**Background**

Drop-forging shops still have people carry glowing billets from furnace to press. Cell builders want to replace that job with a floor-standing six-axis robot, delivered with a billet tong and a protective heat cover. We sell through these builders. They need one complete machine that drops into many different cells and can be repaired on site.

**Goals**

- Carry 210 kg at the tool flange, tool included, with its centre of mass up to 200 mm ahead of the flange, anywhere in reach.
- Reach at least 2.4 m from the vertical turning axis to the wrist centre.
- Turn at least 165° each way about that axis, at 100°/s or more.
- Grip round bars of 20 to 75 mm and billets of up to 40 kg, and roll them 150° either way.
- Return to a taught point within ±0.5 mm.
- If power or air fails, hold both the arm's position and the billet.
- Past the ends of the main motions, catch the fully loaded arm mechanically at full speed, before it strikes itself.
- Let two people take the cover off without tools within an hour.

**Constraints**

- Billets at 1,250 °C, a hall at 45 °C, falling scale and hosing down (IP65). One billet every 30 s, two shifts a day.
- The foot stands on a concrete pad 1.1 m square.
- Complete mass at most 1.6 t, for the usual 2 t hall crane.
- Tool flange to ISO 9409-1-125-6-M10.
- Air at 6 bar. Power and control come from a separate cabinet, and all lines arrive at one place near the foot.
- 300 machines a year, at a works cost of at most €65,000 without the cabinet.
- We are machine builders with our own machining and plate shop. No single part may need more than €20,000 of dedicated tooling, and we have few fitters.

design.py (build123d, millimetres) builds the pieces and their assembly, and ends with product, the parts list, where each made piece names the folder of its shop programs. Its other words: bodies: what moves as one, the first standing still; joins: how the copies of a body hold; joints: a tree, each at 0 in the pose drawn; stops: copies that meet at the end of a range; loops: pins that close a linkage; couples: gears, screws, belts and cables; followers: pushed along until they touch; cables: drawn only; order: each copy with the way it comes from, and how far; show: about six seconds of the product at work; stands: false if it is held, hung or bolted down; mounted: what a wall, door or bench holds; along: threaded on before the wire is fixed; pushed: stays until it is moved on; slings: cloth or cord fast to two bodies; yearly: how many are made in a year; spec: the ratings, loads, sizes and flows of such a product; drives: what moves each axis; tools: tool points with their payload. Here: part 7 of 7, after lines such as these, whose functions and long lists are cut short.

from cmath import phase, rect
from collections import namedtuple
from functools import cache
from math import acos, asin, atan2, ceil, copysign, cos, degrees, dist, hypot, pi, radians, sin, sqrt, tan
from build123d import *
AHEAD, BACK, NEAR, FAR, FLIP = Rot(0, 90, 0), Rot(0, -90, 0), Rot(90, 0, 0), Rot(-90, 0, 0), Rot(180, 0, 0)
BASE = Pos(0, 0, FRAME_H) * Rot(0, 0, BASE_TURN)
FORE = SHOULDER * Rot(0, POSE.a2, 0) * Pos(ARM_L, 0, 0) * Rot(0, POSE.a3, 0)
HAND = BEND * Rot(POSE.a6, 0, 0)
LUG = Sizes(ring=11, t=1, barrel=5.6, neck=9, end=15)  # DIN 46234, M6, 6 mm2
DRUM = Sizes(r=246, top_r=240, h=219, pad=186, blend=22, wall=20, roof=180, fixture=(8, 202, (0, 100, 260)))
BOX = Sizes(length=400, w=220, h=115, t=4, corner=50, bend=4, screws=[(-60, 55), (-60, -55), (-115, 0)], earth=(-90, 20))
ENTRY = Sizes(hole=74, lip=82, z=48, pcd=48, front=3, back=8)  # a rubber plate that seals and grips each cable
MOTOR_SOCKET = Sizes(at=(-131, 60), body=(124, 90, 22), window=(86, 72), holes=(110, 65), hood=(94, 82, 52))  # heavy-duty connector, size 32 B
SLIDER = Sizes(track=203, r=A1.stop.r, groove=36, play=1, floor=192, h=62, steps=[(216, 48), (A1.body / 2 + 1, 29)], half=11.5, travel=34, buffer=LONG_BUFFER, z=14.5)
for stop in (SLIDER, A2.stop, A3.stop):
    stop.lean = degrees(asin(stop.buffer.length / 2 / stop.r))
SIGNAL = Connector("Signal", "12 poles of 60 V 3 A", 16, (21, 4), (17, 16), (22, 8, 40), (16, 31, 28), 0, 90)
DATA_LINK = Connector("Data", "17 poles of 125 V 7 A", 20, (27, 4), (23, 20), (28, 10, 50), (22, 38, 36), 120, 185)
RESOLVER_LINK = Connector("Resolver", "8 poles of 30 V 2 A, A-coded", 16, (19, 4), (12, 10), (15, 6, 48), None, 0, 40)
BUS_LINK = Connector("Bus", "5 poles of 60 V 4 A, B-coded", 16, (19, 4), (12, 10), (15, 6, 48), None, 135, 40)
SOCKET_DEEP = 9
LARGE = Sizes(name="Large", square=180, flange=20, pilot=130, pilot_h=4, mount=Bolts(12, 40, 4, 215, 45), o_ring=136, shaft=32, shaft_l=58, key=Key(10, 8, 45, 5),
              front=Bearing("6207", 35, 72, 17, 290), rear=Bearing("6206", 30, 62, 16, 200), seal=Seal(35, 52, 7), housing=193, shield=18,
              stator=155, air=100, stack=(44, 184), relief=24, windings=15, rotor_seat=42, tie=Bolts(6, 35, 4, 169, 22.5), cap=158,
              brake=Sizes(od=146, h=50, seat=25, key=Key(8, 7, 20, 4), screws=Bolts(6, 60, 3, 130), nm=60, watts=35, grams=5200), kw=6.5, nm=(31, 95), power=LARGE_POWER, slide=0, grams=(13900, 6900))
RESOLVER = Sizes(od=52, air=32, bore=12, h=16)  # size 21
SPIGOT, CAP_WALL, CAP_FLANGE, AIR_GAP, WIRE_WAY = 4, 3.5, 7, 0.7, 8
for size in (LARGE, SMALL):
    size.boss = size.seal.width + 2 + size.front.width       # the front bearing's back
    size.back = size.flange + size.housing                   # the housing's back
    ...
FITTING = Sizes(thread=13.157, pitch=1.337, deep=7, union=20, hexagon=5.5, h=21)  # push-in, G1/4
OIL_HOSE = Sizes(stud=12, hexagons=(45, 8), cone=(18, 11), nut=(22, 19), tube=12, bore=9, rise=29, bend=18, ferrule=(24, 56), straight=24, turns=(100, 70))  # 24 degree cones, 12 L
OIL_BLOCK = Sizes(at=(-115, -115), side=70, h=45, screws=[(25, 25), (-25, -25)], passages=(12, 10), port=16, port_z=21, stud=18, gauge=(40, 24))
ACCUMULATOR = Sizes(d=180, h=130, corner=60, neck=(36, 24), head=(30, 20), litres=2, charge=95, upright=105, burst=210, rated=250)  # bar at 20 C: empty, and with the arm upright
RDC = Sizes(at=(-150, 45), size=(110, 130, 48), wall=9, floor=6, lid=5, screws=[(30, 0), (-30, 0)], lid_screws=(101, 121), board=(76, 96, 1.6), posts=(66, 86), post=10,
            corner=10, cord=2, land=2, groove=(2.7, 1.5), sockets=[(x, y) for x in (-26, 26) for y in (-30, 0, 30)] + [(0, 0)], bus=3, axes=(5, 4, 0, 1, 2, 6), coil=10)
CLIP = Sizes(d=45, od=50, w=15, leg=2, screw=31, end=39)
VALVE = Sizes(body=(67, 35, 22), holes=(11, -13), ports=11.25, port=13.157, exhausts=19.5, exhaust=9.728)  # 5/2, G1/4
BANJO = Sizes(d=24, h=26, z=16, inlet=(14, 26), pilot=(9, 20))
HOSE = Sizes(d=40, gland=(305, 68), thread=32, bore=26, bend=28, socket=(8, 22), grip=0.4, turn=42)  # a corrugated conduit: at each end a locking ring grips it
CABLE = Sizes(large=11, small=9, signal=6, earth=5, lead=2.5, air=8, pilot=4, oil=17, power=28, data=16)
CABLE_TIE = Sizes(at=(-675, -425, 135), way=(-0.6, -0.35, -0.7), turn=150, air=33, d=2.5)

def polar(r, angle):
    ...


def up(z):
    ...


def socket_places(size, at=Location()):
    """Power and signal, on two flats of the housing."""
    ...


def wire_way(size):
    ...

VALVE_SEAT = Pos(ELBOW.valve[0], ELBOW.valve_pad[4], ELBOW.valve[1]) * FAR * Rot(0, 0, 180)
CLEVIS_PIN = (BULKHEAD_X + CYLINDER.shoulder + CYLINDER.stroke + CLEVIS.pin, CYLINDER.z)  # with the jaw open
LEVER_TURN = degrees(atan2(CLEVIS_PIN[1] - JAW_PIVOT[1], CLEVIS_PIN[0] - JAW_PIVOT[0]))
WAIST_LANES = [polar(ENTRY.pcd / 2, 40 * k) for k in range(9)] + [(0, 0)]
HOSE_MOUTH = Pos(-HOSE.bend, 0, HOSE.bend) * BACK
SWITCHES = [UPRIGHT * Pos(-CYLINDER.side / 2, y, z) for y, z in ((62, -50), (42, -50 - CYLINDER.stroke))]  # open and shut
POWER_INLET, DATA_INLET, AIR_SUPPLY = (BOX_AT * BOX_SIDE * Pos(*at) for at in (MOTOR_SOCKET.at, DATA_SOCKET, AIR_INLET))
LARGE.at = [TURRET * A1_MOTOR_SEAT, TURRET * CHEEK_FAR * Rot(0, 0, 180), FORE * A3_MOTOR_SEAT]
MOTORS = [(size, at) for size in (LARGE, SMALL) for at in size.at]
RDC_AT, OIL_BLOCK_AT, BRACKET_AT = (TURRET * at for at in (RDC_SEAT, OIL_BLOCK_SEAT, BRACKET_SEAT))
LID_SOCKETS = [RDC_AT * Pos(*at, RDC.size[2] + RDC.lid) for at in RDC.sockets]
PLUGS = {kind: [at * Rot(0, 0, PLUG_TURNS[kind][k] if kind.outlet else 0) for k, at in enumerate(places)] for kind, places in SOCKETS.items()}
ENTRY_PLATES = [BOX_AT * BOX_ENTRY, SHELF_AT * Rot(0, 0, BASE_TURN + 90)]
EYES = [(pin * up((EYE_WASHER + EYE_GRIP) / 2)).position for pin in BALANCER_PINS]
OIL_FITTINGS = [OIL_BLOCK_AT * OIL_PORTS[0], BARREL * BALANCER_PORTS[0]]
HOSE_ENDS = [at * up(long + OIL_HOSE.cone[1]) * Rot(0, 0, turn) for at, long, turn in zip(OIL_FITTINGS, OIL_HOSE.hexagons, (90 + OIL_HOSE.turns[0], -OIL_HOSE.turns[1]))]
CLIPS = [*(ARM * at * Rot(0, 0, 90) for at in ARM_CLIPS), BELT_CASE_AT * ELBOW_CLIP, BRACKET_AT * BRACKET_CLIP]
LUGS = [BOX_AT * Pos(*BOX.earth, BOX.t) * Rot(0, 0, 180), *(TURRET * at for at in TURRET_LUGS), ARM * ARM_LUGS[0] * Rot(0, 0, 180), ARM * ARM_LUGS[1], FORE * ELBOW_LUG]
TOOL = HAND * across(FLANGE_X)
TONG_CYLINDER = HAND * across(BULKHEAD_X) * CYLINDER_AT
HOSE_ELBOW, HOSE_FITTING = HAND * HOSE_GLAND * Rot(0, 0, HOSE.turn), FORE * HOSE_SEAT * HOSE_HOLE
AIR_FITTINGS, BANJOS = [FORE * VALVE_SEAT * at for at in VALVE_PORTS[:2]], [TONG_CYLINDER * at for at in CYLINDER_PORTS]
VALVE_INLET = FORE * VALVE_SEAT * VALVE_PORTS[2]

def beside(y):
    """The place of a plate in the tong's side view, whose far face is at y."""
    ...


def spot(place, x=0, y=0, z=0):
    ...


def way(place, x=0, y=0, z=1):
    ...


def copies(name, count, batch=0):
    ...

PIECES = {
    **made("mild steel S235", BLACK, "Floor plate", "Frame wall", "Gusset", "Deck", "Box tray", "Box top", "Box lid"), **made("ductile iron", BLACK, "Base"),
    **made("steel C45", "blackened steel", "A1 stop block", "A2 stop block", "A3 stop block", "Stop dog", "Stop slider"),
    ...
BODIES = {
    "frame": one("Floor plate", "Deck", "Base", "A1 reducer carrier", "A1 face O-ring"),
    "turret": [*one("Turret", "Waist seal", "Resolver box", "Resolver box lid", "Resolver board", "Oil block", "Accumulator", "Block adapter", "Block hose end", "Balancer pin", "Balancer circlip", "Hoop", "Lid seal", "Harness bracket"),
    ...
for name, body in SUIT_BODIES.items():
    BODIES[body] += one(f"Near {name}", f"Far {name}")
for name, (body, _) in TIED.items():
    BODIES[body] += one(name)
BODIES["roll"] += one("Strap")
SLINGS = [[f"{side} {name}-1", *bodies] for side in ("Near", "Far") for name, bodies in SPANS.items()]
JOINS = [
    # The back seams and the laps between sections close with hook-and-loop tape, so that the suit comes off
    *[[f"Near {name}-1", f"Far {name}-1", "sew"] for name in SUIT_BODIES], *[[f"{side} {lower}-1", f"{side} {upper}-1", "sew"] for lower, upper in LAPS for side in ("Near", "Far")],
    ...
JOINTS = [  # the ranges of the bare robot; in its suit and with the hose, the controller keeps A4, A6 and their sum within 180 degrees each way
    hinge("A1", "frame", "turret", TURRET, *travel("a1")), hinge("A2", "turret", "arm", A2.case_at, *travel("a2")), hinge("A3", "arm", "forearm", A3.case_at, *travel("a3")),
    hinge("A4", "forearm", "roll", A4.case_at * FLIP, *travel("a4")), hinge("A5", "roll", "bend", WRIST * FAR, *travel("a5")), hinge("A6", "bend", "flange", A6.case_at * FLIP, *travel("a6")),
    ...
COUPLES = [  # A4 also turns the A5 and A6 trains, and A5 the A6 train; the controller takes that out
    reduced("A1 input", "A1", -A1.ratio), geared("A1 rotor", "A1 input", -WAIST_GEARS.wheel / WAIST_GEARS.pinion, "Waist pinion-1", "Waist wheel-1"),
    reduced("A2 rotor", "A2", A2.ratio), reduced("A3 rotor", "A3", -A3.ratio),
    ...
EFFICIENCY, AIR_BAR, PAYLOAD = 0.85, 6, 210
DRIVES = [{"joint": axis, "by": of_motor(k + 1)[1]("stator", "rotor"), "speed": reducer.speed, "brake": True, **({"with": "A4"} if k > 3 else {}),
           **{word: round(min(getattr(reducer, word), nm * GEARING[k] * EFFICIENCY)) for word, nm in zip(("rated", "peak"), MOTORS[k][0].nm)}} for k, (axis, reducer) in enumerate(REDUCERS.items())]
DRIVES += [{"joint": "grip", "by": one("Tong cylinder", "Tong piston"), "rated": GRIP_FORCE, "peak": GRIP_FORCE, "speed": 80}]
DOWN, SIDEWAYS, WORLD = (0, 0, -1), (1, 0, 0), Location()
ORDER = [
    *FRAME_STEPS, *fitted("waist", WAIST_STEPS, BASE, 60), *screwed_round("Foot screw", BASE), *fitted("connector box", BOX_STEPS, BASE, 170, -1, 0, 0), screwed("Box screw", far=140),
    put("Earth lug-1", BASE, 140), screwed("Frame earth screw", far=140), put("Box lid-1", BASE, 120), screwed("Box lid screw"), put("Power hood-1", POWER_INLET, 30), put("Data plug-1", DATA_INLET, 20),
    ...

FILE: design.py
# ---------------------------------------------------------------- product: cables
# The cabinet is left out. From it come, through the connector box:
#   3 x 0 to 400 V from six fused servo amplifiers, 23 A rated and 64 A peak to A1, A2 and A3 (4 x 4 mm2), 7.4 A and 19 A to A4, A5 and A6 (4 x 1.5 mm2), by the power hood (70 A and 40 A poles) and each motor's power plug (70 A and 30 A);
#   earth to each motor's housing in its power cable, and on 6 mm2 to the frame and to the turret, and from link to link on to the lower arm and the elbow housing, each lug on a bare spot with a screw of its own;
#   24 V 7 A from the brake outputs of the safety board, on a pair in each power cable: 1.5 A to each large brake, 0.75 A to each small one. The stop button and the gate of the fenced cell open both rails;
#   24 V 0.5 A by the data plug to the resolver board, which makes 3.3 V and 12 V, excites the six resolvers with 2 V, reads them and the thermistors through their signal plugs, and answers by RS-485.
#     The cabinet's battery holds this rail up until the brakes have stopped the arm; the board's FRAM keeps the motors' turns and the mastered zeros;
#   24 V 0.3 A by the data plug and the tool cable to the valve's coil (one output) and the two jaw switches (two inputs).
# Air at 6 bar goes through the non-return fitting to the valve, and on through the hose. At rest the valve feeds the cylinder's rod side, so the jaw keeps its billet if current or air fails.
# The holding valve on that port lets no air out until the other port has pressure, so it keeps it too if a tube bursts. The tubes in the hose are PTFE, for 200 C.
def leaving(body, place, z=0):
    return body, Vector(spot(place, z=z)), Vector(way(place))


def entering(body, place, z=0):
    return body, Vector(spot(place, z=z)), -Vector(way(place))


def by(body, frame, *points):
    return [(body, Vector(spot(frame, *point)), None) for point in points]


def cable(d, finish, *points):
    """Where a point has no direction, the cable passes it on an even curve."""
    def heading(k):
        before, after = points[k][1] - points[k - 1][1], points[k + 1][1] - points[k][1]
        return (before * after.length ** 1.5 / before.length ** 0.5 + after * before.length ** 1.5 / after.length ** 0.5).normalized()
    return {"d": d, "finish": finish, "through": [[body, list(p), list(heading(k) if direction is None else direction)] for k, (body, p, direction) in enumerate(points)]}


def bundle(points, lanes):
    """Cables side by side along one way: the points of each lane."""
    through = [(body, Vector(p), Vector(direction)) for body, p, direction in cable(0, "", *points)["through"]]
    across_, stations = Vector(0, 1, 0), []
    for body, p, direction in through:
        across_ = (across_ - direction * across_.dot(direction)).normalized()
        stations.append((body, Location(Plane(p, x_dir=across_, z_dir=direction))))
    return [[leaving(body, station * Pos(*lane)) for body, station in stations] for lane in lanes]


def plug(body, kind, k=0):
    at = PLUGS[kind][k]
    return entering(body, at * up(kind.outlet[1]) * AHEAD, kind.outlet[2]) if kind.outlet else entering(body, at, kind.plug[2])


def reverse(body, p, direction):
    return body, p, -direction


def motor_leads(axis):
    """From the sockets to the winding and, through the wire way, to the brake and to the resolver."""
    (size, at), body = MOTORS[axis - 1], "turret" if axis < 3 else "forearm"
    power, signal = socket_places(size, at)
    r, top, way_ = size.stator / 2, size.stack[1] + size.windings, at * wire_way(size)
    lanes, wall = [way_ * Pos(0, side * CABLE.lead / 2) for side in (-1, 1)], way_ * Pos(0, (CABLE.lead - WIRE_WAY) / 2 + 0.1)
    return [cable(CABLE.lead, "brown plastic", entering(body, power, -SOCKET_DEEP), *by(body, at, (*polar(r - 3.5, 12), top + 1)), entering(body, at * Pos(*polar(r - 11, 30)), top)),
            cable(CABLE.lead, "red plastic", entering(body, power * Pos(0, -3), -SOCKET_DEEP), *by(body, at, (*polar(r - 4, -15), top + 2), *[(*polar(r - 10, turn), top + 3) for turn in (-55, -95, -138)]),
                  leaving(body, lanes[0], size.back - SPIGOT + 3), leaving(body, wall, size.seat + 5)),
            cable(CABLE.lead, "grey plastic", entering(body, signal, -SOCKET_DEEP), *by(body, at, (*polar(r - 4, 102), top + 2), (*polar(r - 10, 140), top + 3)), leaving(body, lanes[1], size.back - SPIGOT + 3),
                  leaving(body, lanes[1], size.seat + size.brake.h - 4), leaving(body, at * Pos(10 - size.brake.screws.pcd / 2, 0, size.roof - 3) * AHEAD),
                  leaving(body, at * Pos(-RESOLVER.od / 2 + 5, 0), size.roof + 1))]


def power_cable(axis, lane, *points):
    """From the base's connector through the waist to a motor's winding and brake."""
    size = MOTORS[axis - 1][0]
    return cable(CABLE.large if size is LARGE else CABLE.small, ORANGE_CABLE, FEEDS[axis - 1], *WAIST[lane], *points, plug("turret" if axis < 3 else "forearm", size.power, (axis - 1) % 3))


def resolver_cable(axis, *points):
    return cable(CABLE.signal, GREEN_CABLE, reverse(*plug("turret", RESOLVER_LINK, axis - 1)), *points, plug("turret" if axis < 3 else "forearm", SIGNAL, axis - 1))


def pigtail(socket):
    """From a socket in the resolver box's lid to its plug on the board, in two coils that let the lid be lifted aside."""
    drop = RDC.size[2] + RDC.lid - RDC.floor - RDC.post - RDC.board[2]
    coils = by("turret", socket * Pos(0, RDC.coil), *[(*polar(RDC.coil, 90 * k), -SOCKET_DEEP - 10 - k) for k in range(7)])
    return cable(CABLE.lead, GREY_CABLE, entering("turret", socket, -SOCKET_DEEP), *coils, entering("turret", socket, -drop))


def on_floor(x, y, d):
    return "frame", Vector(x, y, d / 2), Vector(-0.7, -0.7, 0)


def round_bundle(turn):
    """The cable tie lies on the line that stands out furthest this way."""
    d = max(TIE_LANES, key=lambda d: (complex(*TIE_LANES[d]) / rect(1, radians(turn))).real + d / 2)
    return leaving("frame", TIE_AT * Pos(*TIE_LANES[d]) * Rot(0, 0, turn) * Pos((d + CABLE_TIE.d) / 2, 0) * FAR)


def clamped(body, k, way_, *heights):
    return [leaving(body, CLIPS[k] * Pos(-CLIP.screw, 0, CLIP.od / 2) * way_, z) for z in heights]


ORANGE_CABLE, GREEN_CABLE, GREY_CABLE, EARTH_WIRE, AIR_TUBE = "orange plastic", "green plastic", "grey plastic", "yellow plastic", "blue plastic"
WAIST = bundle([leaving("frame", ENTRY_PLATES[0], -ENTRY.back - 4), leaving("frame", BASE * Pos(-110, 0, ENTRY.z) * AHEAD), leaving("frame", BASE, DRUM.roof - 15),
                *[leaving("turret", ENTRY_PLATES[1], z) for z in (-ENTRY.back, BOX.t + ENTRY.front + 2)]], WAIST_LANES)
ARM_RUN = bundle([*clamped("turret", 3, NEAR, -12, 12), *by("turret", WORLD, (-5, 70, 1130), (150, 100, 1250)), *by("arm", WORLD, (300, -10, 1190), (205, -135, 1090)),
                  *clamped("arm", 0, NEAR, -12, 12), *clamped("arm", 1, NEAR, -12, 12), *by("arm", FORE, (-205, -160, -140)),
                  *by("forearm", FORE, (-340, -180, -220), (-376, -120, -320), (-345, -155, -485), (-235, -165, -390)), *clamped("forearm", 2, FAR, -20, 12)],
                 [(0, 0)] + [polar(14.5, 40 * k) for k in range(9)] + [polar(19.5, 180)])
FEEDS = [entering("frame", POWER_INLET * Pos(x, y), -14) for x, y in ((-30, -18), (-12, -18), (8, -18), (8, 18), (-10, 18), (-28, 18), (-36, 0), (-10, 0))]
AT_LUG = [entering(body, lug * up(LUG.barrel / 2 + 0.1) * AHEAD, LUG.end) for body, lug in zip(("frame", "turret", "turret", "arm", "arm", "forearm"), LUGS)]
HOSE_RUN = [leaving("forearm", HOSE_FITTING, 6 + HOSE.socket[0]), *by("forearm", FORE, (385, 115, 72), (469, 0, 96), (516, -133, 67), (604, -210, 11), (651, -238, -90), (687, -257, -217), (780, -279, -379), (903, -303, -467)),
            *by("flange", HAND, (303, -255, -280), (247, -222, -128)), entering("flange", HOSE_ELBOW * HOSE_MOUTH, HOSE.socket[0] + 4)]
IN_HOSE = [(0, 4.5), (0, -4.5), (6, 0), (-6, 0)]  # two tubes and two leads
THROUGH_HOSE = [[(lane[0][0], lane[0][1] - lane[0][2] * (16 + HOSE.socket[0]), lane[0][2]), *lane[:-1], entering("flange", HOSE_ELBOW * HOSE_MOUTH * Pos(x, y)), entering("flange", HOSE_ELBOW * Pos(x, y)), entering("flange", HOSE_ELBOW * Pos(x, y), -10)]
                for lane, (x, y) in zip(bundle(HOSE_RUN, [(-x, y) for x, y in IN_HOSE]), IN_HOSE)]
FERRULES = [at * Pos(OIL_HOSE.ferrule[1], 0, OIL_HOSE.rise) * AHEAD for at in HOSE_ENDS]
OIL_LOOP = [("turret", -98, 797, 48), ("balancer", -2, 845, 6), ("balancer", 102, 817, -37)]
TIE_AT = Location(Plane(CABLE_TIE.at, z_dir=CABLE_TIE.way)) * Rot(0, 0, CABLE_TIE.turn)
TIE_LANES = {CABLE.power: (0, 0), CABLE.data: ((CABLE.power + CABLE.data) / 2, 0), CABLE.air: polar((CABLE.power + CABLE.air) / 2, CABLE_TIE.air)}
TIED_UP = {d: leaving("frame", TIE_AT * Pos(*at)) for d, at in TIE_LANES.items()}
VALVE_AT = FORE * VALVE_SEAT * up(VALVE.body[2] / 2)
CABLES = [
    cable(CABLE.power, "black rubber", leaving("frame", POWER_INLET, MOTOR_SOCKET.body[2] + MOTOR_SOCKET.hood[2] + 22), *by("frame", WORLD, (-445, -410, 228), (-570, -435, 205)), TIED_UP[CABLE.power], on_floor(-860, -600, CABLE.power)),
    cable(CABLE.data, "black rubber", reverse(*plug("frame", DATA_LINK)), *by("frame", WORLD, (-625, -325, 192)), TIED_UP[CABLE.data], on_floor(-885, -575, CABLE.data)),
    cable(CABLE.air, "grey plastic", leaving("frame", AIR_SUPPLY, FITTING.h), *by("frame", WORLD, (-600, -345, 186)), TIED_UP[CABLE.air], on_floor(-900, -560, CABLE.air)),
    power_cable(1, 8, *by("turret", WORLD, (80, 42, 735), (135, 150, 780), (128, 265, 790))),
    power_cable(2, 7, *by("turret", WORLD, (110, 35, 810))),
    power_cable(3, 6, *ARM_RUN[0], *by("forearm", FORE, (-230, 170, -260))),
    power_cable(4, 5, *ARM_RUN[1], *by("forearm", FORE, (-320, 70, -325))),
    power_cable(5, 4, *ARM_RUN[2], *by("forearm", FORE, (-310, 200, -290))),
    power_cable(6, 1, *ARM_RUN[3], *by("forearm", FORE, (-285, 215, -255), (-295, 275, -50), (-320, 150, 70), (-380, 20, 114), (-426, -85, 70))),
    cable(CABLE.signal, GREY_CABLE, entering("frame", DATA_INLET * Pos(4, 0), -SOCKET_DEEP), *WAIST[2], *by("turret", WORLD, (-80, 8, 750)), plug("turret", BUS_LINK)),
    resolver_cable(1, *by("turret", WORLD, (-122, 108, 865))),
    resolver_cable(2, *by("turret", WORLD, (-60, 110, 930))),
    resolver_cable(3, *ARM_RUN[4], *by("forearm", FORE, (-200, 190, -220))),
    resolver_cable(4, *ARM_RUN[5], leaving("forearm", FORE * Pos(-293, 36, -300) * FAR), leaving("forearm", FORE * Pos(-330, 73, -293) * BACK)),
    resolver_cable(5, *ARM_RUN[6], *by("forearm", FORE, (-300, 170, -265), (-350, 225, -185))),
    resolver_cable(6, *ARM_RUN[7], *by("forearm", FORE, (-300, 220, -260), (-315, 295, -60), (-400, 200, 58))),
    cable(CABLE.signal, GREY_CABLE, entering("frame", DATA_INLET * Pos(-4, 0), -SOCKET_DEEP), *WAIST[0], *ARM_RUN[8], *by("forearm", FORE, (-150, 140, -290), (80, 150, -220)), entering("forearm", VALVE_AT * Pos(62, 0) * NEAR, VALVE.body[1] / 2 - 1)),
    cable(CABLE.air, AIR_TUBE, entering("frame", AIR_SUPPLY, -FITTING.union), *WAIST[3], *ARM_RUN[9], *by("forearm", FORE, (-140, 130, -305), (120, 150, -245)), entering("forearm", VALVE_INLET, FITTING.h)),
    cable(CABLE.earth, EARTH_WIRE, FEEDS[6], AT_LUG[0]),
    cable(CABLE.earth, EARTH_WIRE, FEEDS[7], *WAIST[9], *by("turret", WORLD, (45, -30, 715), (72, -85, 650)), AT_LUG[1]),
    cable(CABLE.earth, EARTH_WIRE, reverse(*AT_LUG[2]), *by("turret", WORLD, (-70, 22, 660)), *ARM_RUN[10][:8], AT_LUG[3]),
    cable(CABLE.earth, EARTH_WIRE, reverse(*AT_LUG[4]), *ARM_RUN[10][8:], *by("forearm", FORE, (-262, 85, -272), (-170, 125, -250)), AT_LUG[5]),
    cable(HOSE.d, "black rubber", *HOSE_RUN),
    cable(CABLE.air, AIR_TUBE, leaving("forearm", AIR_FITTINGS[0], FITTING.h), *by("forearm", FORE, (203, 150, 22)), *THROUGH_HOSE[0],
          leaving("flange", HAND * Pos(334, -106, 72) * AHEAD), leaving("flange", HAND * Pos(385, -105, 66) * Rot(0, 110, 0)), entering("flange", BANJOS[0] * up(BANJO.z) * FAR, BANJO.inlet[1])),
    cable(CABLE.air, AIR_TUBE, leaving("forearm", AIR_FITTINGS[1], FITTING.h), *by("forearm", FORE, (192, 144, 22)), *THROUGH_HOSE[1],
          leaving("flange", HAND * Pos(323, -106, 38) * Rot(0, 145, 0)), entering("flange", BANJOS[1] * up(BANJO.z) * FAR, BANJO.inlet[1])),
    cable(CABLE.pilot, AIR_TUBE, leaving("flange", BANJOS[1] * up(BANJO.z) * AHEAD, BANJO.pilot[1]), entering("flange", BANJOS[0] * up(BANJO.z) * BACK, BANJO.pilot[1])),
    *[cable(CABLE.lead, GREY_CABLE, leaving("forearm", VALVE_AT * Pos(x, 0) * FAR, 42), *lane, leaving("flange", TONG_CYLINDER * at * Pos(-2.5, 0), -14))
      for at, x, lane in zip(SWITCHES, (59, 65), THROUGH_HOSE[2:])],
    cable(CABLE.oil, "black rubber", *[leaving("turret", FERRULES[0], z) for z in (0, OIL_HOSE.straight)],
          *[leaving(body, Pos(x, FERRULES[0].position.Y, z) * Rot(0, 90 - heading, 0)) for body, x, z, heading in OIL_LOOP], *[entering("balancer", FERRULES[1], z) for z in (OIL_HOSE.straight, 0)]),
    *[lead for axis in range(1, 7) for lead in motor_leads(axis)], *[pigtail(at) for at in LID_SOCKETS],
    cable(CABLE_TIE.d, "#d8d5c8 plastic", *map(round_bundle, range(0, 361, 30))),
]

product = {
    "name": "Six-axis forging robot with billet tong and heat suit", "yearly": 300, "pieces": PIECES, "bodies": BODIES, "joins": JOINS, "joints": JOINTS, "couples": COUPLES, "drives": DRIVES,
    "loops": [{"between": ["balancer rod", "arm"], "at": list(EYES[1]), "axis": [0, 1, 0]},
              {"between": ["jaw", "piston"], "type": "slot", "at": spot(beside(0), *CLEVIS_PIN), "axis": way(beside(0)), "along": way(beside(0), *polar(1, LEVER_TURN), 0)}],
    "tools": [{"on": "Tool flange-1", "at": spot(TOOL), "payload_kg": PAYLOAD}], "order": ORDER, "cables": CABLES, "stands": False, "mounted": ["Floor plate-1", *copies("Anchor stud", 4)],
    "slings": SLINGS, "followers": [{"joint": "A1 stop", "between": ["Stop slider-1", "A1 stop block-1"], "pushed": True}],
    "stops": [{"joint": "A1 stop", "at": side * SLIDER.travel, "between": [buffer, "Base-1"]} for side, buffer in zip((-1, 1), copies("Buffer", 2))],
    "show": [{"move": {"A1": -35, "A2": 45, "A3": -25, "A5": -20}, "seconds": 1.6}, {"move": {"grip": -18}, "seconds": 0.4},
             {"move": {"A2": 8, "A3": -15, "A5": 15}, "seconds": 0.9}, {"move": {"A1": 60, "A2": 55, "A3": -35, "A4": 35, "A5": -20, "A6": 90}, "seconds": 1.8},
             {"move": {"grip": 0}, "seconds": 0.4}, {"move": {"A1": 0, "A2": 0, "A3": 0, "A4": 0, "A5": 0, "A6": 0}, "seconds": 1.6}],
    "spec": {"grams": 1410000, "mates": [["Tool flange-1", "PCD 125"]],
             "flows": [{"of": "oil", "bar": ACCUMULATOR.burst, "in": spot(OIL_BLOCK_AT, z=OIL_BLOCK.h - 16), "out": spot(OIL_FITTINGS[0], z=-16), "bore": 9}]},
}
